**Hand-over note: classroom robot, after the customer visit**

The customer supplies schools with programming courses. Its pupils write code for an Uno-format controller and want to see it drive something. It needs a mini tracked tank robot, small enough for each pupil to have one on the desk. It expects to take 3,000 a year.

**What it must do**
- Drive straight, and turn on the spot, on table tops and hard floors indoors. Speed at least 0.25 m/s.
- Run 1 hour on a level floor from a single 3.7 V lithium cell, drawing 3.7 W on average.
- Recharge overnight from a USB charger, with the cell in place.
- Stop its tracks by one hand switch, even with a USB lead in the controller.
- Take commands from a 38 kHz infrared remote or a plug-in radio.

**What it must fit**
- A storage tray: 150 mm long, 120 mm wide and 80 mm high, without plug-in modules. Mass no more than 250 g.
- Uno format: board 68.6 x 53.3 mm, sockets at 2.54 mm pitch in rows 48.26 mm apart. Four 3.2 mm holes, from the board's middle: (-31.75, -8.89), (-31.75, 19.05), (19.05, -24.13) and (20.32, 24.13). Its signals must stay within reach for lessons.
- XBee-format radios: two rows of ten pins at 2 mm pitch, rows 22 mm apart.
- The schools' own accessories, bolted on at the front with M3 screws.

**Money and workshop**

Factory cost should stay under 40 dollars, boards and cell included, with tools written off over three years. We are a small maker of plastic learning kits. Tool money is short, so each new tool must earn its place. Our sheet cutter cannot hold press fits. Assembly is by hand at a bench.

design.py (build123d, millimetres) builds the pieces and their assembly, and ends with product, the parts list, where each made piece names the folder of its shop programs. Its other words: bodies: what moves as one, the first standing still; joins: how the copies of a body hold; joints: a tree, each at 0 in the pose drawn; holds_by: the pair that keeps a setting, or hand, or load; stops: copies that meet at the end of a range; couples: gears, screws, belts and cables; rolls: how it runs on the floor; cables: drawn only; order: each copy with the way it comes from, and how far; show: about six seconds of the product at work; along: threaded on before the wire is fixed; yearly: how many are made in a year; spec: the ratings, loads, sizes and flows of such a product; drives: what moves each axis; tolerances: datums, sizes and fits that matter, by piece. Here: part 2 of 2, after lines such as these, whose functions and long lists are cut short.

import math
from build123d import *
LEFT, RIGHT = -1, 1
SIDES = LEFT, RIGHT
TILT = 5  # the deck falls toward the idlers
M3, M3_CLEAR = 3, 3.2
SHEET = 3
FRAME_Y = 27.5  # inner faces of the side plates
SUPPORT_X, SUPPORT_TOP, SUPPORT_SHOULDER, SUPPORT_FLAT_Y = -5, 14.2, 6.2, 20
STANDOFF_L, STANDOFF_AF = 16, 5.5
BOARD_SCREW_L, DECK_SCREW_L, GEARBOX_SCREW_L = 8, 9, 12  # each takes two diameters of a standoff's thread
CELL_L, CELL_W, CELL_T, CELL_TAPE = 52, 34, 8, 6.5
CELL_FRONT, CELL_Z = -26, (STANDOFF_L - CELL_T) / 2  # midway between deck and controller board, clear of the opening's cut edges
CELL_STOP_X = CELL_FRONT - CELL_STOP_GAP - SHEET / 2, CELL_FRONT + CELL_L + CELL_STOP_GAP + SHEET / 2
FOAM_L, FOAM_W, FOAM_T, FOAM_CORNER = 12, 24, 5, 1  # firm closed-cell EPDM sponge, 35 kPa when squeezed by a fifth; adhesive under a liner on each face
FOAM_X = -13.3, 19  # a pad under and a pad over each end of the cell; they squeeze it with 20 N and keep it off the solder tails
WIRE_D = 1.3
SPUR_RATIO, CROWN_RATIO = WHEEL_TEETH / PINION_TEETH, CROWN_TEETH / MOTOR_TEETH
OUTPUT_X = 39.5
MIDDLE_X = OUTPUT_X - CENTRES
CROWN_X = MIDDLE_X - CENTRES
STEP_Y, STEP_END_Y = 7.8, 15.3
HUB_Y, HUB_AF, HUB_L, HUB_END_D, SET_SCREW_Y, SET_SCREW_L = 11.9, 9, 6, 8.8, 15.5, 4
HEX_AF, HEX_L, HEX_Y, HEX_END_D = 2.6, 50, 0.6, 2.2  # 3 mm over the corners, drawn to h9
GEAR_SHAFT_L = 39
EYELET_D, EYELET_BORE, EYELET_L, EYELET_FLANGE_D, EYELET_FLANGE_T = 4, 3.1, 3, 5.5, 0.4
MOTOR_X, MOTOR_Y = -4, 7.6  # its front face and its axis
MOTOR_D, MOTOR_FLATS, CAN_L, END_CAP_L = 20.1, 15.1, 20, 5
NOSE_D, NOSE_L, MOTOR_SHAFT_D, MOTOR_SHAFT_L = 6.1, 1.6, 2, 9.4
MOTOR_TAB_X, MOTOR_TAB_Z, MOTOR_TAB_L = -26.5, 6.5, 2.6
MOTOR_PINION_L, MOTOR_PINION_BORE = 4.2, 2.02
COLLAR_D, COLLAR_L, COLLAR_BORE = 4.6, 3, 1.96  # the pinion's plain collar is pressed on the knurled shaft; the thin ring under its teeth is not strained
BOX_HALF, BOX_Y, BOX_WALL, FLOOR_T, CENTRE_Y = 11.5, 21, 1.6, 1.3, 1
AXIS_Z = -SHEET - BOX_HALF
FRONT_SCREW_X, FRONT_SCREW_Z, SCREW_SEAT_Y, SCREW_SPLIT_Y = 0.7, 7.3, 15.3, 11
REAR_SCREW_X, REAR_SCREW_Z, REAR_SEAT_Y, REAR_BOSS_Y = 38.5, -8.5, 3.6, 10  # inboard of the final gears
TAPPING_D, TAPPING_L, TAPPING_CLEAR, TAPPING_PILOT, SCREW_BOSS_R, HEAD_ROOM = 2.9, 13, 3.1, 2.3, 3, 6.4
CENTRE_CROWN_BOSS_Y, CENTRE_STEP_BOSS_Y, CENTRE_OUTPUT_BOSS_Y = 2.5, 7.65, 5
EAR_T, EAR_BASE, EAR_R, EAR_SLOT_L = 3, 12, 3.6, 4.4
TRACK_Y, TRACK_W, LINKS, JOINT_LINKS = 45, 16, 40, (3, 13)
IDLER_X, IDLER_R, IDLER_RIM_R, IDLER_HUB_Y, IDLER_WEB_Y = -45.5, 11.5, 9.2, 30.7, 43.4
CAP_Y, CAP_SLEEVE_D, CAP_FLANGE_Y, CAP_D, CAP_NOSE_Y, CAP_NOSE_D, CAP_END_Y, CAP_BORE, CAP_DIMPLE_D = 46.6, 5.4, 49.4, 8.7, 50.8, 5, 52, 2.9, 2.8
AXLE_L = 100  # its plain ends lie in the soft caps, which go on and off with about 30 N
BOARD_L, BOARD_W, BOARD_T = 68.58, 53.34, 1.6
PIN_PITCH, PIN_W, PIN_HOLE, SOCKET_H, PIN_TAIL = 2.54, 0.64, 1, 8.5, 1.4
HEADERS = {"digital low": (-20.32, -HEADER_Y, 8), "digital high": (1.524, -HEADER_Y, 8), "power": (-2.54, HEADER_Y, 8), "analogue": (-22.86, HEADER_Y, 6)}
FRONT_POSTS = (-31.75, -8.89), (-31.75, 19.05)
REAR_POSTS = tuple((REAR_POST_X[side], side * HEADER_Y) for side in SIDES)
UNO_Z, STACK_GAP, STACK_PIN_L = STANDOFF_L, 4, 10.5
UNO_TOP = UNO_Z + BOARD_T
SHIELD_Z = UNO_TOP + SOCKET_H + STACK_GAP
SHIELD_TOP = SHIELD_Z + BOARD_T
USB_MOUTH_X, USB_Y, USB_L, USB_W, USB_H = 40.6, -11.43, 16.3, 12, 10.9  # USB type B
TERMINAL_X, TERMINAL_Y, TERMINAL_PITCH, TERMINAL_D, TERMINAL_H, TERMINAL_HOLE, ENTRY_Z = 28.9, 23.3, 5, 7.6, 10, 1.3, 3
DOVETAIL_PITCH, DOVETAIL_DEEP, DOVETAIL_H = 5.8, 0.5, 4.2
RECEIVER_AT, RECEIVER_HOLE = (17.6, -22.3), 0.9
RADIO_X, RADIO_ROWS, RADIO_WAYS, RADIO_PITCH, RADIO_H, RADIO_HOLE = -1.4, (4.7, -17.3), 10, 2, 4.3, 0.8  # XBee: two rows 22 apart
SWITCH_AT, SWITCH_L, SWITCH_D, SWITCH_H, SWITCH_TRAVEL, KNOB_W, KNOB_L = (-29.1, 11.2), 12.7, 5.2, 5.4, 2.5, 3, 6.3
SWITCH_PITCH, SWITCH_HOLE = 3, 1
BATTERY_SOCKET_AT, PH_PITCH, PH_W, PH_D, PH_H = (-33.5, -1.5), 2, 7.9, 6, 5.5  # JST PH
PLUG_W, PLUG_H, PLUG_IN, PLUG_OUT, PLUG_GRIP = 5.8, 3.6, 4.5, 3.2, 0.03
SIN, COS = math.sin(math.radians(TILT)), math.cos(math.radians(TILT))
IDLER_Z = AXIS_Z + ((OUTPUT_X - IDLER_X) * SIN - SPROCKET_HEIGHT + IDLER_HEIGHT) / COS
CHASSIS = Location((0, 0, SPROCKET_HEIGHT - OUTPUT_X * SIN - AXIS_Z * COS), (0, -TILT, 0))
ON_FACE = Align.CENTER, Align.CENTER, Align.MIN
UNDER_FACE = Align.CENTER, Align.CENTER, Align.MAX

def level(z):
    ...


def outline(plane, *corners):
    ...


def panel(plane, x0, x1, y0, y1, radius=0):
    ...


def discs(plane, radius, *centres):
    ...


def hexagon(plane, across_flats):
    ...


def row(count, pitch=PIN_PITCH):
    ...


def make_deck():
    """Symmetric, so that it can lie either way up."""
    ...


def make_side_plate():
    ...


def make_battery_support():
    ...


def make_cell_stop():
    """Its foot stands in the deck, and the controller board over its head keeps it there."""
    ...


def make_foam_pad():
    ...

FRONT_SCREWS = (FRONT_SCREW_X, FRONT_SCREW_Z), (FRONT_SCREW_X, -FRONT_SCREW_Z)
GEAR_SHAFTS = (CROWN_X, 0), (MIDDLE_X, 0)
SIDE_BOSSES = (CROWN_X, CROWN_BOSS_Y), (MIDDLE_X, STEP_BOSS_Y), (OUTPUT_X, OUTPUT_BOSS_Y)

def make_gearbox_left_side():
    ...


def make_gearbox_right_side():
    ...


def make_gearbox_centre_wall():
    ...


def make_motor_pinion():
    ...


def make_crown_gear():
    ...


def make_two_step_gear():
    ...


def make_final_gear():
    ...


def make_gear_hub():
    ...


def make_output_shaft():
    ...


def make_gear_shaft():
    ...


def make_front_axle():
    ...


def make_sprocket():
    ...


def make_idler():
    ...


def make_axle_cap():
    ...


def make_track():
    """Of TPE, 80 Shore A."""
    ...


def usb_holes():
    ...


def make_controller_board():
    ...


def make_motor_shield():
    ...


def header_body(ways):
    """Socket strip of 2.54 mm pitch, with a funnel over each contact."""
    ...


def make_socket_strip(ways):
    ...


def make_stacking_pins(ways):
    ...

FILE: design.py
def make_radio_socket():
    ways = [(x, 0) for x in row(RADIO_WAYS, RADIO_PITCH)]
    with BuildPart() as socket:
        Box(RADIO_WAYS * RADIO_PITCH + 0.5, RADIO_PITCH + 0.4, RADIO_H, align=ON_FACE)
        with Locations(*[(x, y, RADIO_H) for x, y in ways]):
            Box(0.9, 0.9, RADIO_H - 1, align=UNDER_FACE, mode=Mode.SUBTRACT)
        with Locations(*ways):
            Box(0.5, 0.3, BOARD_T + PIN_TAIL, align=UNDER_FACE)
    return socket.part


def make_usb_socket():
    """Its mouth is at x = 0."""
    with BuildPart() as socket:
        extrude(panel(Plane.YZ, -USB_W / 2, USB_W / 2, 0, USB_H, 0.5), -USB_L)
        extrude(outline(Plane.YZ, (-4.2, 1.6), (4.2, 1.6), (4.2, 7.8), (2.8, 9.4), (-2.8, 9.4), (-4.2, 7.8)), -9, mode=Mode.SUBTRACT)
        extrude(panel(Plane.YZ.offset(-9), -2.8, 2.8, 3.9, 7.1), 8)
        for side in SIDES:  # the seam of the shell's lid
            seam = (-USB_L, 6.8), (-3.1, 6.8), (0, 9.5), (0, 9.8), (-3.2, 7), (-USB_L, 7)
            extrude(outline(Plane.XZ.offset(side * USB_W / 2), *seam), 0.2, both=True, mode=Mode.SUBTRACT)
        for x, y, d in usb_holes():
            with Locations((x - USB_MOUTH_X, y - USB_Y, 0.5)):
                Cylinder(d / 2 - 0.15, BOARD_T + PIN_TAIL + 0.5, align=UNDER_FACE)
    return socket.part


def make_screw_terminal():
    """Two poles; the wires enter from -y."""
    half, poles = TERMINAL_D / 2, row(2, TERMINAL_PITCH)
    with BuildPart() as block:
        extrude(outline(Plane.YZ, (-half, 0), (half, 0), (half, 5), (half - 1.1, TERMINAL_H), (1.4 - half, TERMINAL_H), (0.4 - half, 5.8), (-half, 5.5)), TERMINAL_PITCH, both=True)
        for x in poles:
            extrude(panel(Plane.XZ.offset(half), x - 1.9, x + 1.9, 0.8, 5), -0.9, taper=25, mode=Mode.SUBTRACT)
            extrude(panel(Plane.XZ.offset(half), x - 1.3, x + 1.3, ENTRY_Z - 1.1, ENTRY_Z + 1.1), -half - 1.5, mode=Mode.SUBTRACT)
            extrude(panel(Plane.XZ.offset(-half), x - 0.7, x + 0.7, 2.5, 7.5, 0.6), 0.8, mode=Mode.SUBTRACT)
        for y in row(2, DOVETAIL_PITCH):  # blocks join in a row: ribs on one end, grooves in the other
            for x, mode in ((-TERMINAL_PITCH, Mode.ADD), (TERMINAL_PITCH, Mode.SUBTRACT)):
                extrude(outline(Plane.XY, (x, y - 0.3), (x, y + 0.3), (x - DOVETAIL_DEEP, y + 0.45), (x - DOVETAIL_DEEP, y - 0.45)), DOVETAIL_H, dir=(0, 0, 1), mode=mode)
        with Locations(*[(x, 0, TERMINAL_H) for x in poles]):
            Cylinder(1.8, 2, align=UNDER_FACE, mode=Mode.SUBTRACT)
            Box(0.6, 3.2, 2.7, align=UNDER_FACE, mode=Mode.SUBTRACT)  # the screws' slots
        with Locations(*[(x, 0) for x in poles]):
            Cylinder(0.5, BOARD_T + PIN_TAIL, align=UNDER_FACE)
    return block.part


def make_infrared_receiver():
    """It looks toward -y."""
    with BuildPart() as receiver:
        extrude(panel(level(2.2), -3, 3, -1.7, 1.3, 0.3), 6.9)
        with Locations((0, -1.7, 6)):
            Sphere(2.2, arc_size3=180, rotation=(0, 0, 180), align=None)
        with Locations(*[(x, 0, 2.2) for x in row(3)]):
            Box(0.5, 0.4, 2.2 + BOARD_T + PIN_TAIL, align=UNDER_FACE)
    return receiver.part


def make_power_switch():
    """The knob leaves toward -x."""
    with BuildPart() as switch:
        extrude(panel(Plane.YZ, -SWITCH_L / 2, SWITCH_L / 2, 0, SWITCH_H, 0.4), SWITCH_D / 2, both=True)
        with Locations((-SWITCH_D / 2, 0, SWITCH_H / 2 + 0.5)):
            Box(SWITCH_D, KNOB_W + SWITCH_TRAVEL, KNOB_W + 0.1, mode=Mode.SUBTRACT)
        with Locations(*[(0, y) for y in row(3, SWITCH_PITCH)]):
            Box(0.4, 0.7, BOARD_T + PIN_TAIL, align=UNDER_FACE)
    return switch.part


def make_switch_knob():
    with BuildPart() as knob:
        with Locations((-0.05, 0, SWITCH_H / 2 + 0.5)):
            Box(KNOB_L + SWITCH_D / 2, KNOB_W, KNOB_W, align=(Align.MAX, Align.CENTER, Align.CENTER))
        chamfer(knob.faces().sort_by(Axis.X)[0].edges(), 0.3)
    return knob.part


def make_battery_socket():
    """Its mouth is at x = 0, toward -x."""
    with BuildPart() as socket:
        extrude(panel(Plane.YZ, -PH_W / 2, PH_W / 2, 0, PH_H, 0.3), PH_D)
        extrude(panel(Plane.YZ, PLUG_GRIP - PLUG_W / 2, PLUG_W / 2 - PLUG_GRIP, (PH_H - PLUG_H) / 2, (PH_H + PLUG_H) / 2), PLUG_IN, mode=Mode.SUBTRACT)
        extrude(panel(Plane.YZ, -0.6, 0.6, PH_H / 2, PH_H), PLUG_IN, mode=Mode.SUBTRACT)  # keyway
        for side in SIDES:
            extrude(panel(Plane.YZ.offset(1), side * (PH_W / 2 - 0.5), side * PH_W, 2.8, 4.4), 3.6, mode=Mode.SUBTRACT)
            extrude(panel(Plane.YZ.offset(PH_D), side * (PH_W / 2 - 0.9), side * (PH_W / 2), 0.3, 3.2), 1.6)
        with Locations(*[(PH_D + 1.2, y) for y in row(2, PH_PITCH)]):
            Box(2.6, 0.5, 0.5, align=ON_FACE)
    return socket.part


def make_battery_plug():
    with BuildPart() as plug:
        extrude(panel(Plane.YZ.offset(-PLUG_OUT), -PLUG_W / 2, PLUG_W / 2, (PH_H - PLUG_H) / 2, (PH_H + PLUG_H) / 2), PLUG_OUT + PLUG_IN)
        extrude(panel(Plane.YZ.offset(-PLUG_OUT), -PLUG_W / 2 - 0.5, PLUG_W / 2 + 0.5, 0.5, PH_H - 0.5, 0.3), 1)
        extrude(panel(Plane.YZ.offset(-PLUG_OUT), -0.5, 0.5, PH_H / 2, PH_H - 0.3), PLUG_OUT + PLUG_IN - 0.5)  # key
        extrude(discs(Plane.YZ.offset(-PLUG_OUT), WIRE_D / 2 + 0.05, *[(y, PH_H / 2) for y in row(2, PH_PITCH)]), 2.5, mode=Mode.SUBTRACT)
    return plug.part


def make_cell():
    """Its taped end is at x = 0."""
    with BuildPart() as cell:
        extrude(panel(Plane.YZ.offset(CELL_TAPE), -CELL_W / 2, CELL_W / 2, 0, CELL_T, 1.5), CELL_L - CELL_TAPE)
        chamfer(cell.faces().sort_by(Axis.X)[-1].edges(), 0.5)
    return cell.part


def make_cell_protection():
    with BuildPart() as tape:
        extrude(panel(Plane.YZ, -CELL_W / 2, CELL_W / 2, 0.1, CELL_T - 0.1, 1.5), CELL_TAPE)
        fillet(tape.faces().sort_by(Axis.X)[0].edges(), 1.2)
    return tape.part


def motor_section(z):
    with BuildSketch(level(z)) as section:
        Circle(MOTOR_D / 2)
        Rectangle(MOTOR_D, MOTOR_FLATS, mode=Mode.INTERSECT)
    return section.sketch


def make_motor_can():
    with BuildPart() as can:
        extrude(motor_section(0), -CAN_L)
        fillet(can.faces().sort_by(Axis.Z)[-1].edges(), 0.9)
        Cylinder(NOSE_D / 2, NOSE_L, align=ON_FACE)
        extrude(discs(level(NOSE_L), MOTOR_SHAFT_D / 2 + 0.02), -NOSE_L - CAN_L, mode=Mode.SUBTRACT)
    return can.part


def make_motor_end_cap():
    """The brush holder, with the rear bearing and both solder tabs on the flat toward +y."""
    back = -CAN_L - END_CAP_L
    with BuildPart() as cap:
        extrude(motor_section(-CAN_L), -END_CAP_L)
        extrude(discs(level(back), 5), -2, taper=10)
        extrude(discs(level(-CAN_L), MOTOR_SHAFT_D / 2 + 0.02), -END_CAP_L - 2, mode=Mode.SUBTRACT)
        with Locations(*[(way * MOTOR_TAB_Z, MOTOR_FLATS / 2, MOTOR_TAB_X - MOTOR_X) for way in (1, -1)]):
            Box(0.3, 2 * MOTOR_TAB_L, 2)
    return cap.part


def make_motor_shaft():
    length = MOTOR_SHAFT_L + CAN_L + END_CAP_L + 2.5
    with BuildPart() as shaft:
        extrude(discs(level(MOTOR_SHAFT_L), MOTOR_SHAFT_D / 2), -length)
        chamfer(shaft.edges().filter_by(GeomType.CIRCLE), 0.2)
    return shaft.part


def make_eyelet():
    """The flange stands on z = 0, the barrel points to -z."""
    with BuildPart() as eyelet:
        Cylinder(EYELET_D / 2, EYELET_L, align=UNDER_FACE)
        chamfer(eyelet.edges().group_by(Axis.Z)[0], 0.25)
        Cylinder(EYELET_FLANGE_D / 2, EYELET_FLANGE_T, align=ON_FACE)
        Cylinder(EYELET_BORE / 2, 3 * EYELET_L, mode=Mode.SUBTRACT)
    return eyelet.part


def make_standoff():
    with BuildPart() as standoff:
        extrude(hexagon(Plane.XY, STANDOFF_AF), STANDOFF_L)
        Cylinder(M3 / 2, STANDOFF_L, align=ON_FACE, mode=Mode.SUBTRACT)
    return standoff.part


def make_screw(d, length, head_d, head_h, point):
    """A screw with a rounded, cross-recessed head."""
    with BuildPart() as screw:
        Cylinder(head_d / 2, head_h, align=ON_FACE)
        fillet(screw.edges().group_by(Axis.Z)[-1], head_h / 2)
        with Locations((0, 0, head_h)):
            for turn in (0, 90):
                Box(0.55 * head_d, 0.7, 0.7 * head_h, rotation=(0, 0, turn), align=UNDER_FACE, mode=Mode.SUBTRACT)
        revolve(outline(Plane.XZ, (0, 0), (d / 2, 0), (d / 2, point - length), (d / 2 - min(point, 0.4 * d), -length), (0, -length)), Axis.Z)
    return screw.part


def make_set_screw():
    with BuildPart() as screw:
        Cylinder(M3 / 2, SET_SCREW_L, align=UNDER_FACE)
        chamfer(screw.edges().group_by(Axis.Z)[0], 0.5)
        extrude(hexagon(Plane.XY, 1.5), -1.2, mode=Mode.SUBTRACT)
    return screw.part


# ---------------------------------------------------------------- places


def at(x, y, z, *turn):
    return CHASSIS * Location((x, y, z), turn or (0, 0, 0))


def across(side, x, z=AXIS_Z, y=0, turn=0):
    """A piece on a transverse axis, with its z outward; turn is about +y."""
    return at(x, side * y, z, -90 * side, 0, 0) * Rot(0, 0, side * turn)


def output(side, y=0):
    return across(side, OUTPUT_X, y=y, turn=TILT + (180 if side == RIGHT else 0))


def motor(side, x=0):
    """A motor's z points to the rear and its y outward."""
    return CHASSIS * Plane((MOTOR_X + x, side * MOTOR_Y, AXIS_Z), x_dir=(0, 0, -side), z_dir=(1, 0, 0)).location


def point(x, y, z):
    return [round(v, 3) for v in at(x, y, z).position]


def way(x, y, z):
    return [round(v, 5) for v in (x * COS - z * SIN, y, x * SIN + z * COS)]


STEP_TURN = -SPUR_RATIO * TILT
CROWN_TURN = -SPUR_RATIO * STEP_TURN
MOTOR_TURN = CROWN_RATIO * CROWN_TURN
INWARD = Rot(180, 0, 0)

if __name__ == "__main__":
    side_plate, standoff, eyelet, foam_pad, gear_shaft = make_side_plate(), make_standoff(), make_eyelet(), make_foam_pad(), make_gear_shaft()
    cell_stop = make_cell_stop()
    can, end_cap, motor_shaft, motor_pinion = make_motor_can(), make_motor_end_cap(), make_motor_shaft(), make_motor_pinion()
    crown_gear, two_step_gear, final_gear = make_crown_gear(), make_two_step_gear(), make_final_gear()
    hub, set_screw, output_shaft = make_gear_hub(), make_set_screw(), make_output_shaft()
    sprocket, idler, axle_cap, track = make_sprocket(), make_idler(), make_axle_cap(), make_track()
    board_screw, deck_screw = (make_screw(M3, length, 5.5, 1.2, 0.35) for length in (BOARD_SCREW_L, DECK_SCREW_L))
    gearbox_screw, tapping_screw = make_screw(M3, GEARBOX_SCREW_L, 5.6, 2.4, 0.35), make_screw(TAPPING_D, TAPPING_L, 5.5, 2.4, 2.3)
    socket_strip, stacking_header, stacking_pins = ({ways: make(ways) for ways in (6, 8)} for make in (make_socket_strip, header_body, make_stacking_pins))
    terminal, radio_socket = make_screw_terminal(), make_radio_socket()
    long_rows, short_rows = ([(x, y) for x, y, n in HEADERS.values() if n == ways] for ways in (8, 6))
    assembly = Compound(children=[
        at(0, 0, -SHEET) * make_deck(),  # Deck-1
        *[at(0, y, 0, 90, 0, 0) * side_plate for y in (-FRAME_Y, FRAME_Y + SHEET)],  # Side plate
        at(SUPPORT_X - SHEET / 2, 0, 0, 90, 90, 0) * make_battery_support(),  # Battery support-1
        *[at(x, y, 0) * standoff for x, y in FRONT_POSTS + REAR_POSTS],  # Standoff
        *[at(x, y, -SHEET, 180, 0, 0) * deck_screw for x, y in FRONT_POSTS],  # Deck screw
        *[at(x, y, UNO_TOP) * board_screw for x, y in FRONT_POSTS + REAR_POSTS],  # Board screw
        *[at(x, y, -SHEET - EAR_T, 180, 0, 0) * gearbox_screw for x, y in REAR_POSTS],  # Gearbox screw
        across(LEFT, 0) * make_gearbox_left_side(),  # Gearbox left side-1
        across(RIGHT, 0) * make_gearbox_right_side(),  # Gearbox right side-1
        across(LEFT, 0) * make_gearbox_centre_wall(),  # Gearbox centre wall-1
        *[across(side, x, AXIS_Z + z, SCREW_SEAT_Y) * tapping_screw for side in SIDES for x, z in FRONT_SCREWS],  # Housing screw
        across(LEFT, REAR_SCREW_X, AXIS_Z + REAR_SCREW_Z, REAR_SEAT_Y) * tapping_screw,  # Housing screw-5
        *[across(side, x, y=y) * INWARD * eyelet for side in SIDES for x, y in SIDE_BOSSES],  # Eyelet
        *[across(side, OUTPUT_X, y=CENTRE_OUTPUT_BOSS_Y) * eyelet for side in SIDES],  # Eyelet
        *[across(RIGHT, x, y=-GEAR_SHAFT_L / 2) * gear_shaft for x, _ in GEAR_SHAFTS],  # Gear shaft
        *[motor(side) * can for side in SIDES],  # Motor
        *[motor(side) * end_cap for side in SIDES],  # Motor end cap
        *[motor(side) * motor_shaft for side in SIDES],  # Motor shaft
        *[motor(side, MOTOR_SHAFT_L - MOTOR_PINION_L) * Rot(0, 0, -side * MOTOR_TURN) * motor_pinion for side in SIDES],  # Motor pinion
        *[across(side, CROWN_X, turn=CROWN_TURN) * crown_gear for side in SIDES],  # Crown gear
        *[across(side, MIDDLE_X, turn=STEP_TURN) * two_step_gear for side in SIDES],  # Two-step gear
        *[output(side) * final_gear for side in SIDES],  # Final gear
        *[output(side, HUB_Y) * hub for side in SIDES],  # Gear hub
        *[output(side, SET_SCREW_Y) * Location((0, HEX_AF / 2 + SET_SCREW_L, 0), (-90, 0, 0)) * set_screw for side in SIDES],  # Set screw
        *[output(side, HEX_Y) * output_shaft for side in SIDES],  # Output shaft
        *[output(side) * sprocket for side in SIDES],  # Sprocket
        across(RIGHT, IDLER_X, IDLER_Z, -AXLE_L / 2) * make_front_axle(),  # Front axle-1
        *[across(side, IDLER_X, IDLER_Z) * idler for side in SIDES],  # Idler
        *[across(side, IDLER_X, IDLER_Z) * axle_cap for side in SIDES],  # Axle cap
        *[Location(point(OUTPUT_X, side * TRACK_Y, AXIS_Z), (90, 0, 0)) * track for side in SIDES],  # Track
        at(CELL_FRONT, 0, CELL_Z) * make_cell(),  # Cell-1
        at(CELL_FRONT, 0, CELL_Z) * make_cell_protection(),  # Cell protection-1
        *[at(x, 0, z) * foam_pad for z in (0, UNO_Z - FOAM_T) for x in FOAM_X],  # Foam pad
        *[at(x - SHEET / 2, 0, 0, 90, 90, 0) * cell_stop for x in CELL_STOP_X],  # Cell stop
        at(0, 0, UNO_Z) * make_controller_board(),  # Controller board-1
        *[at(x, y, UNO_TOP) * socket_strip[8] for x, y in long_rows],  # Socket strip 8
        *[at(x, y, UNO_TOP) * socket_strip[6] for x, y in short_rows],  # Socket strip 6
        at(USB_MOUTH_X, USB_Y, UNO_TOP) * make_usb_socket(),  # USB socket-1
        at(0, 0, SHIELD_Z) * make_motor_shield(),  # Motor shield-1
        *[at(x, y, SHIELD_TOP) * stacking_header[8] for x, y in long_rows],  # Stacking header 8
        *[at(x, y, SHIELD_TOP) * stacking_pins[8] for x, y in long_rows],  # Stacking pins 8
        *[at(x, y, SHIELD_TOP) * stacking_header[6] for x, y in short_rows],  # Stacking header 6
        *[at(x, y, SHIELD_TOP) * stacking_pins[6] for x, y in short_rows],  # Stacking pins 6
        *[at(TERMINAL_X, side * TERMINAL_Y, SHIELD_TOP, 0, 0, 90 + 90 * side) * terminal for side in SIDES],  # Screw terminal
        *[at(RADIO_X, y, SHIELD_TOP) * radio_socket for y in RADIO_ROWS],  # Radio socket
        at(*RECEIVER_AT, SHIELD_TOP) * make_infrared_receiver(),  # Infrared receiver-1
        at(*SWITCH_AT, SHIELD_TOP) * make_power_switch(),  # Power switch-1
        at(*SWITCH_AT, SHIELD_TOP) * Pos(0, SWITCH_TRAVEL / 2, 0) * make_switch_knob(),  # Switch knob-1
        at(*BATTERY_SOCKET_AT, SHIELD_TOP) * make_battery_socket(),  # Battery socket-1
        at(*BATTERY_SOCKET_AT, SHIELD_TOP) * make_battery_plug(),  # Battery plug-1
    ])


# ---------------------------------------------------------------- product

UP, DOWN, REAR, FRONT = way(0, 0, 1), way(0, 0, -1), way(1, 0, 0), way(-1, 0, 0)
HANDS = (LEFT, "left", 1), (RIGHT, "right", 2)  # side, its name, and the number of its copies
MOTOR = "small brushed DC motor 130, 3 V, 12300 rpm, 2.1 A and 0.0035 N m at stall, knurled shaft"
CELL = "lithium pouch cell 803450 with protection board and thermistor, 3.7 V, 1.4 Ah, with JST PH plug"  # two leads: the thermistor works on the cell's own board
SWITCH = "slide switch SPDT, right angle, 12.7 x 5.2, 2.5 mm travel, 30 V 0.5 A"


def made(name, material, finish, **more):
    return {name: {"folder": name.lower().replace(" ", "_").replace("-", "_"), "material": material, "finish": finish, **more}}


def bought(name, what, material, finish, grams, **more):
    return {name: {"bought": what, "material": material, "finish": finish, "grams": grams, **more}}


def copies(name, *numbers):
    return [f"{name}-{n}" for n in numbers]


def put(names, towards=None, travel=20, **more):
    step = {"put": [names] if isinstance(names, str) else names, **more}
    return step | {"from": towards, "travel": travel} if towards else step


def both(name, travel=20, first=1):
    """The left copy from the left, then the right one from the right."""
    return [put(f"{name}-{first + n - 1}", [0, side, 0], travel) for side, _, n in HANDS]


def hinge(name, where, axis):
    return {"name": name, "type": "hinge", "on": "frame", "moves": name, "at": where, "axis": axis}


def lead(finish, start, first, last, *points):
    """A wire from start through the points, which leaves and arrives in the directions given."""
    points = [start, *points]
    ways = [first, *[tuple(b - a for a, b in zip(before, after)) for before, after in zip(points, points[2:])], last]
    return {"d": WIRE_D, "finish": finish, "through": [["frame", point(*p), way(*Vector(w).normalized())] for p, w in zip(points, ways)]}


def motor_leads(side):
    """From the terminal, down between deck and track, and forward along the gearbox to the motor's tabs."""
    front, rear = (TERMINAL_X + x for x in row(2, TERMINAL_PITCH))
    entry, tab_y = SHIELD_TOP + ENTRY_Z, MOTOR_Y + MOTOR_FLATS / 2 + MOTOR_TAB_L - 0.6
    lower = [(front, TERMINAL_Y, entry), (front, 28.8, entry - 1.4), (25.5, 30.5, 26), (24, 32, 13.5), (20.5, 33.5, 3.5), (20.5, 32, -8.5), (17, 26, -14.8), (9, 23.5, -16.6), (-8, 22, -14), (-18, 20, -18.5), (MOTOR_TAB_X, tab_y, AXIS_Z - MOTOR_TAB_Z - 0.9)]
    upper = [(rear, TERMINAL_Y, entry), (rear, 28.8, entry - 1.4), (30, 30.5, 26), (29, 32.5, 13), (27, 34.5, 3), (23, 34.5, -9.5), (15, 28, -11), (6, 23.5, -9.5), (-14, 20.5, -7.5), (MOTOR_TAB_X, tab_y, AXIS_Z + MOTOR_TAB_Z + 0.9)]
    return [lead("black plastic", path[0], (0, side, 0), (-1, -0.2 * side, 0), *path[1:]) for path in ([(x, side * y, z) for x, y, z in path] for path in (lower, upper))]


def cell_leads():
    start, plug = CELL_Z + CELL_T / 2, SHIELD_TOP + PH_H / 2
    x, y = BATTERY_SOCKET_AT[0] - PLUG_OUT + 2.5, BATTERY_SOCKET_AT[1]
    red = (-38, 12.5, 5), (-48, 12.5, 3.5), (-55, 8.5, 2), (-61.5, 2.5, 2.5), (-65, -4, 7.5), (-65, -7.5, 13.5), (-61.5, -7, 22.5), (-54.5, -5.5, 31), (-44, y + PH_PITCH / 2, plug), (x, y + PH_PITCH / 2, plug)
    black = (-38.5, 10.5, 3.5), (-48, 10.5, 2), (-55.5, 6.5, 0), (-61.5, 0, 0.5), (-65, -6.5, 5.5), (-65, -10, 12), (-61, -9.5, 22), (-54, -7.5, 30.5), (-44, y - PH_PITCH / 2, plug), (x, y - PH_PITCH / 2, plug)
    return [lead("red plastic", (CELL_FRONT, 12, start), (-1, 0, 0), (1, 0, 0), *red), lead("black plastic", (CELL_FRONT, 9.5, start), (-1, 0, 0), (1, 0, 0), *black)]


def m3(male, start, end):
    return [{"male": male, "d": M3, "pitch": 0.5, "from": start, "to": end}]


def wafer_screw(name, length, grams):
    return bought(name, f"wafer head screw M3 x {length}, cross recess", "steel", "blackened steel", grams, threads=m3(True, [0, 0, 0], [0, 0, -length]))


BLACK, GREY, YELLOW, ORANGE = "#141416 plastic", "#4a4744 plastic", "#e2b714 plastic", "#ff6a08 plastic"
ACETAL, STEEL = "acetal (POM)", "free-cutting steel 11SMnPb30"
SOCKETS = copies("Socket strip 8", 1, 2, 3) + ["Socket strip 6-1"]
STACKING_HEADERS = copies("Stacking header 8", 1, 2, 3) + ["Stacking header 6-1"]
STACKING_PINS = copies("Stacking pins 8", 1, 2, 3) + ["Stacking pins 6-1"]
SHIELD_PARTS = [*copies("Screw terminal", 1, 2), *copies("Radio socket", 1, 2), "Infrared receiver-1", "Battery socket-1"]

product = {
    "name": "Mini tracked rover robot",
    "yearly": 3000,
    "pieces": {
        **made("Deck", "PC", BLACK),
        **made("Side plate", "PC", BLACK),
        **made("Battery support", "PC", BLACK),
        **made("Cell stop", "PC", BLACK),
        **made("Foam pad", "foam", "black foam"),
        **made("Gearbox left side", "ABS", GREY),
        **made("Gearbox right side", "ABS", GREY),
        **made("Gearbox centre wall", "ABS", GREY),
        **made("Motor pinion", ACETAL, "#8a5fb5 plastic"),
        **made("Crown gear", ACETAL, YELLOW),
        **made("Two-step gear", ACETAL, YELLOW),
        **made("Final gear", ACETAL, YELLOW),
        **made("Gear hub", "brass C360", "brass"),
        **made("Output shaft", STEEL, "nickel"),
        **made("Gear shaft", STEEL, "nickel"),
        **made("Front axle", STEEL, "nickel"),
        **made("Sprocket", ACETAL, ORANGE),
        **made("Idler", ACETAL, ORANGE),
        **made("Axle cap", "LDPE", ORANGE),
        **made("Track", "TPE", "black rubber"),
        **made("Controller board", "FR4", "#0b6f93 plastic"),
        **made("Motor shield", "FR4", "#1a2a6c plastic"),
        **bought("Motor", MOTOR, "steel", "zinc steel", 14.5),
        **bought("Motor end cap", MOTOR, "PA6", "#efe8cf plastic", 1.6),
        **bought("Motor shaft", MOTOR, "steel", "steel", 0.9),
        **bought("Eyelet", "brass eyelet 4 x 3.1 x 3, flange 5.5", "brass", "brass", 0.18),
        **bought("Standoff", "hexagon standoff M3 x 16, female-female, 5.5 across flats, nylon", "PA6", BLACK, 0.35, threads=m3(False, [0, 0, 0], [0, 0, STANDOFF_L])),
        **wafer_screw("Board screw", BOARD_SCREW_L, 0.6),
        **wafer_screw("Deck screw", DECK_SCREW_L, 0.65),
        "Gearbox screw": {"bought": f"ISO7045 M3x{GEARBOX_SCREW_L}"},
        "Housing screw": {"bought": "TAPPING 2.9x13"},
        "Set screw": {"bought": "ISO4026 M3x4"},  # set with medium thread lock, on a flat of the shaft
        **bought("Cell", CELL, "cell in aluminium foil", "aluminium", 28),
        **bought("Cell protection", CELL, "polyimide tape over a board", "#d9b40c plastic", 1.5),
        **bought("Battery plug", "JST PH plug PHR-2, 2 A", "PA6", "white plastic", 0.1),
        **bought("Battery socket", "JST PH socket S2B-PH-SM4-TB, 2 A", "PA6", "#eee3bf plastic", 0.3),
        **bought("Socket strip 8", "board socket strip, 8 ways at 2.54 mm", "PBT-GF30", BLACK, 0.7),
        **bought("Socket strip 6", "board socket strip, 6 ways at 2.54 mm", "PBT-GF30", BLACK, 0.5),
        **bought("Stacking header 8", "stacking header 1x8, 2.54 mm pitch", "PBT-GF30", BLACK, 0.6),
        **bought("Stacking pins 8", "stacking header 1x8, 2.54 mm pitch", "phosphor bronze", "gold", 0.3),
        **bought("Stacking header 6", "stacking header 1x6, 2.54 mm pitch", "PBT-GF30", BLACK, 0.45),
        **bought("Stacking pins 6", "stacking header 1x6, 2.54 mm pitch", "phosphor bronze", "gold", 0.22),
        **bought("Radio socket", "board socket strip, 10 ways at 2 mm, 4.3 high", "PBT-GF30", BLACK, 0.35),
        **bought("USB socket", "USB type B socket, right angle", "steel", "nickel", 3.3),
        **bought("Screw terminal", "terminal block, 2 poles, pcb 5.00 mm, 300 V, 10 A", "PA6", "#5fbf5c plastic", 1.8),
        **bought("Infrared receiver", "infrared receiver TSOP34838, 38 kHz, 5 V", "epoxy", BLACK, 0.4),
        **bought("Power switch", SWITCH, "steel", "nickel", 0.9),
        **bought("Switch knob", SWITCH, "PA6", BLACK, 0.1),
    },
    "bodies": {
        "frame": ["Deck-1"],
        **{f"{hand} sprocket": [f"{name}-{n}" for name in ("Sprocket", "Output shaft", "Gear hub", "Set screw", "Final gear")] for _, hand, n in HANDS},
        **{f"{hand} two-step gear": [f"Two-step gear-{n}"] for _, hand, n in HANDS},
        **{f"{hand} crown gear": [f"Crown gear-{n}"] for _, hand, n in HANDS},
        **{f"{hand} rotor": [f"Motor shaft-{n}", f"Motor pinion-{n}"] for _, hand, n in HANDS},
        **{f"{hand} idler": [f"Idler-{n}"] for _, hand, n in HANDS},
        "switch knob": ["Switch knob-1"],
    },
    "joins": [
        *[[f"{a}-{n}", f"{b}-{n}", "press"] for a, b in (("Motor pinion", "Motor shaft"), ("Sprocket", "Output shaft")) for n in (1, 2)],
        *[[cap, "Front axle-1", "press"] for cap in copies("Axle cap", 1, 2)],
        *[[plate, "Deck-1", "snap"] for plate in copies("Side plate", 1, 2)],  # at the rear; idlers and caps hold their noses in
        *[[f"{part}-{n}", f"Gearbox {hand} side-1", "snap"] for _, hand, n in HANDS for part in ("Motor", "Motor end cap")],  # one barb, behind the end cap, holds both
        *[[f"Eyelet-{3 * n - k}", f"Gearbox {hand} side-1", "press"] for _, hand, n in HANDS for k in range(3)],
        *[[eyelet, "Gearbox centre wall-1", "press"] for eyelet in copies("Eyelet", 7, 8)],
        *[[f"Foam pad-{n}", base, "glue"] for n, base in enumerate(["Deck-1"] * 2 + ["Controller board-1"] * 2, 1)],  # all keep their liners toward the cell, so that the controller lifts off and the cell lifts out
        *[[part, "Controller board-1", "solder"] for part in SOCKETS + ["USB socket-1"]],
        *[[part, "Motor shield-1", "solder"] for part in STACKING_PINS + SHIELD_PARTS + ["Power switch-1"]],
        *[[pins, socket, "press"] for pins, socket in zip(STACKING_PINS, SOCKETS)],  # plugged in by hand, and held by the contacts' springs
        ["Battery plug-1", "Battery socket-1", "press"],  # plugged in by hand, and held by its friction lock
    ],
    "joints": [
        *[hinge(f"{hand} {name}", point(x, side * y, z), [0, 1, 0]) for side, hand, _ in HANDS
          for name, x, y, z in (("sprocket", OUTPUT_X, BOX_Y, AXIS_Z), ("two-step gear", MIDDLE_X, STEP_Y, AXIS_Z), ("crown gear", CROWN_X, MOTOR_Y, AXIS_Z), ("idler", IDLER_X, TRACK_Y, IDLER_Z))],
        *[hinge(f"{hand} rotor", point(MOTOR_X, side * MOTOR_Y, AXIS_Z), REAR) for side, hand, _ in HANDS],
        {"name": "power switch", "type": "slide", "on": "frame", "moves": "switch knob", "at": point(*SWITCH_AT, SHIELD_TOP + SWITCH_H / 2), "axis": [0, -1, 0],
         "range": [0, SWITCH_TRAVEL], "holds_by": ["Switch knob-1", "Power switch-1"]},
    ],

    "stops": [{"joint": "power switch", "at": end, "between": ["Switch knob-1", "Power switch-1"]} for end in (0, SWITCH_TRAVEL)],
    "couples": [couple for side, hand, n in HANDS for couple in (
        {"follows": f"{hand} two-step gear", "drive": f"{hand} sprocket", "ratio": -SPUR_RATIO, "between": [f"Two-step gear-{n}", f"Final gear-{n}"]},
        {"follows": f"{hand} crown gear", "drive": f"{hand} two-step gear", "ratio": -SPUR_RATIO, "between": [f"Crown gear-{n}", f"Two-step gear-{n}"]},
        {"follows": f"{hand} rotor", "drive": f"{hand} crown gear", "ratio": -side * CROWN_RATIO, "between": [f"Motor pinion-{n}", f"Crown gear-{n}"]},
        {"follows": f"{hand} idler", "drive": f"{hand} sprocket", "between": [f"Idler-{n}", f"Sprocket-{n}"], "belt": f"Track-{n}"})],
    # Rated: 0.0007 N m at best efficiency (0.54 A), times 58.2, less a third lost in the gears; 212 rpm unloaded.
    "drives": [{"joint": f"{hand} sprocket", "by": [f"Motor-{n}", f"Motor shaft-{n}"], "rated": 0.026, "peak": 0.03, "speed": 1270} for _, hand, n in HANDS],
    "rolls": {"along": [-1, 0, 0], "wheels": [[f"{hand} sprocket", f"Sprocket-{n}"] for _, hand, n in HANDS]},  # it stands on the tracks, which the sprockets drive
    # Cell rail: 3.7 V, 1.9 A at most, by the red and black leads, the 2 A PH plug and a resetting fuse to the load switch that the slide switch works.
    # Motor rail: 5 V, 1.1 A, from a step-up converter behind that switch; it feeds only the L298P's bridges, which drop 2 V and leave the motors their 3 V.
    # Each bridge chops its motor's current at 0.6 A, in a start, a reversal or a stall; two stalled motors then take 0.7 A from the rail.
    # Logic rail: 5 V, 0.25 A, from a second step-up converter, or from the controller's USB socket or jack; it feeds controller, bridge logic and receiver.
    # 3.3 V rail: 0.25 A from the shield's regulator, for the radio socket. Charging: 5 V, 0.25 A from the micro-USB socket.
    # Left motor: bridge B (pins 5 and 7), left terminal, two black wires. Right motor: bridge A (pins 6 and 8), right terminal, likewise.
    # The receiver is on pin 4. The slide switch is the stop: no lead reaches the motor rail past it.
    "cables": [*motor_leads(LEFT), *motor_leads(RIGHT), *cell_leads()],
    "order": [
        *[step for side, hand, n in HANDS for step in (
            {"group": f"{hand} side", "steps": [put(f"Gearbox {hand} side-1"), put(copies("Eyelet", 3 * n - 2, 3 * n - 1, 3 * n), [0, -side, 0], 25)]},
            {"group": f"{hand} motor", "steps": [put([f"Motor-{n}", f"Motor end cap-{n}", f"Motor shaft-{n}"]), put(f"Motor pinion-{n}", REAR, 8)]},
            {"group": f"{hand} final gear", "steps": [put(f"Final gear-{n}"), put(f"Gear hub-{n}", [0, side, 0], 8)]})],
        {"group": "gearbox", "steps": [
            put("Gearbox centre wall-1"), *both("Eyelet", 8, first=7), put(copies("Gear shaft", 1, 2), [0, -1, 0], 30),
            *both("Crown gear"), *both("Two-step gear"),
            *[put(f"@{hand} side", [0, side, 0], 25) for side, hand, _ in HANDS],
            put(copies("Housing screw", 1, 2, 5), [0, -1, 0], 35), put(copies("Housing screw", 3, 4), [0, 1, 0], 25),
            *[put(f"@{hand} final gear", REAR, 20) for _, hand, _ in HANDS], *both("Output shaft", 30), put(copies("Set screw", 1, 2), [0, 0, 1], 15),
            *[put(f"@{hand} motor", FRONT, 42) for _, hand, _ in HANDS]]},
        {"group": "cell", "steps": [put("Battery support-1"), put(["Cell-1", "Cell protection-1"], REAR, 30)]},
        {"group": "controller", "steps": [put("Controller board-1"), put(SOCKETS + ["USB socket-1"], UP, 6), put(copies("Foam pad", 3, 4), DOWN, 5)]},
        {"group": "shield", "steps": [put("Motor shield-1"), *[put([body, pins], UP, 14) for body, pins in zip(STACKING_HEADERS, STACKING_PINS)],
                                      put(SHIELD_PARTS, UP, 14), put(["Power switch-1", "Switch knob-1"], UP, 14)]},
        put("Deck-1"), put(copies("Standoff", 1, 2), UP, 5), put(copies("Deck screw", 1, 2), DOWN, 12),
        put("@gearbox", DOWN, 10), put(copies("Standoff", 3, 4), UP, 5), put(copies("Gearbox screw", 1, 2), DOWN, 35),
        put(copies("Foam pad", 1, 2), UP, 10), *both("Side plate", 10),
        put("Front axle-1", [0, -1, 0], 85), *both("Idler", 22), *both("Axle cap", 10), *both("Sprocket", 22),
        put(copies("Track", 1, 2), in_place="wound"),  # stretched over the wheels by hand
        put(copies("Cell stop", 1, 2), UP, 20), put("@cell", UP, 20), put("@controller", UP, 10), put(copies("Board screw", 1, 2, 3, 4), UP, 20),
        put("@shield", UP, 12), put("Battery plug-1", FRONT, 8),
    ],
    "show": [
        {"move": {"power switch": SWITCH_TRAVEL}, "seconds": 0.5},
        {"move": {"roll": 140}, "seconds": 1.8},
        {"move": {"roll": -70}, "seconds": 2.4},
        {"move": {"roll": 0}, "seconds": 1},
        {"move": {"power switch": 0}, "seconds": 0.4},
    ],
    # The round bores that are pressed on, and the crown gear's, are held closer than the rest of their mouldings; the sprocket's ribs and beads grip at the usual scatter.
    "tolerances": {name: {"features": [{"at": [0, 0, z], "size": [-0.035, 0.035]}]}
                   for name, z in (("Motor pinion", -COLLAR_L / 2), ("Crown gear", MOTOR_Y), ("Axle cap", (CAP_Y + AXLE_L / 2) / 2))},
    "spec": {"size": [118, 108, 74], "grams": 215, "volts": 3.7, "watts": 3.7, "run_hours": 1},
}
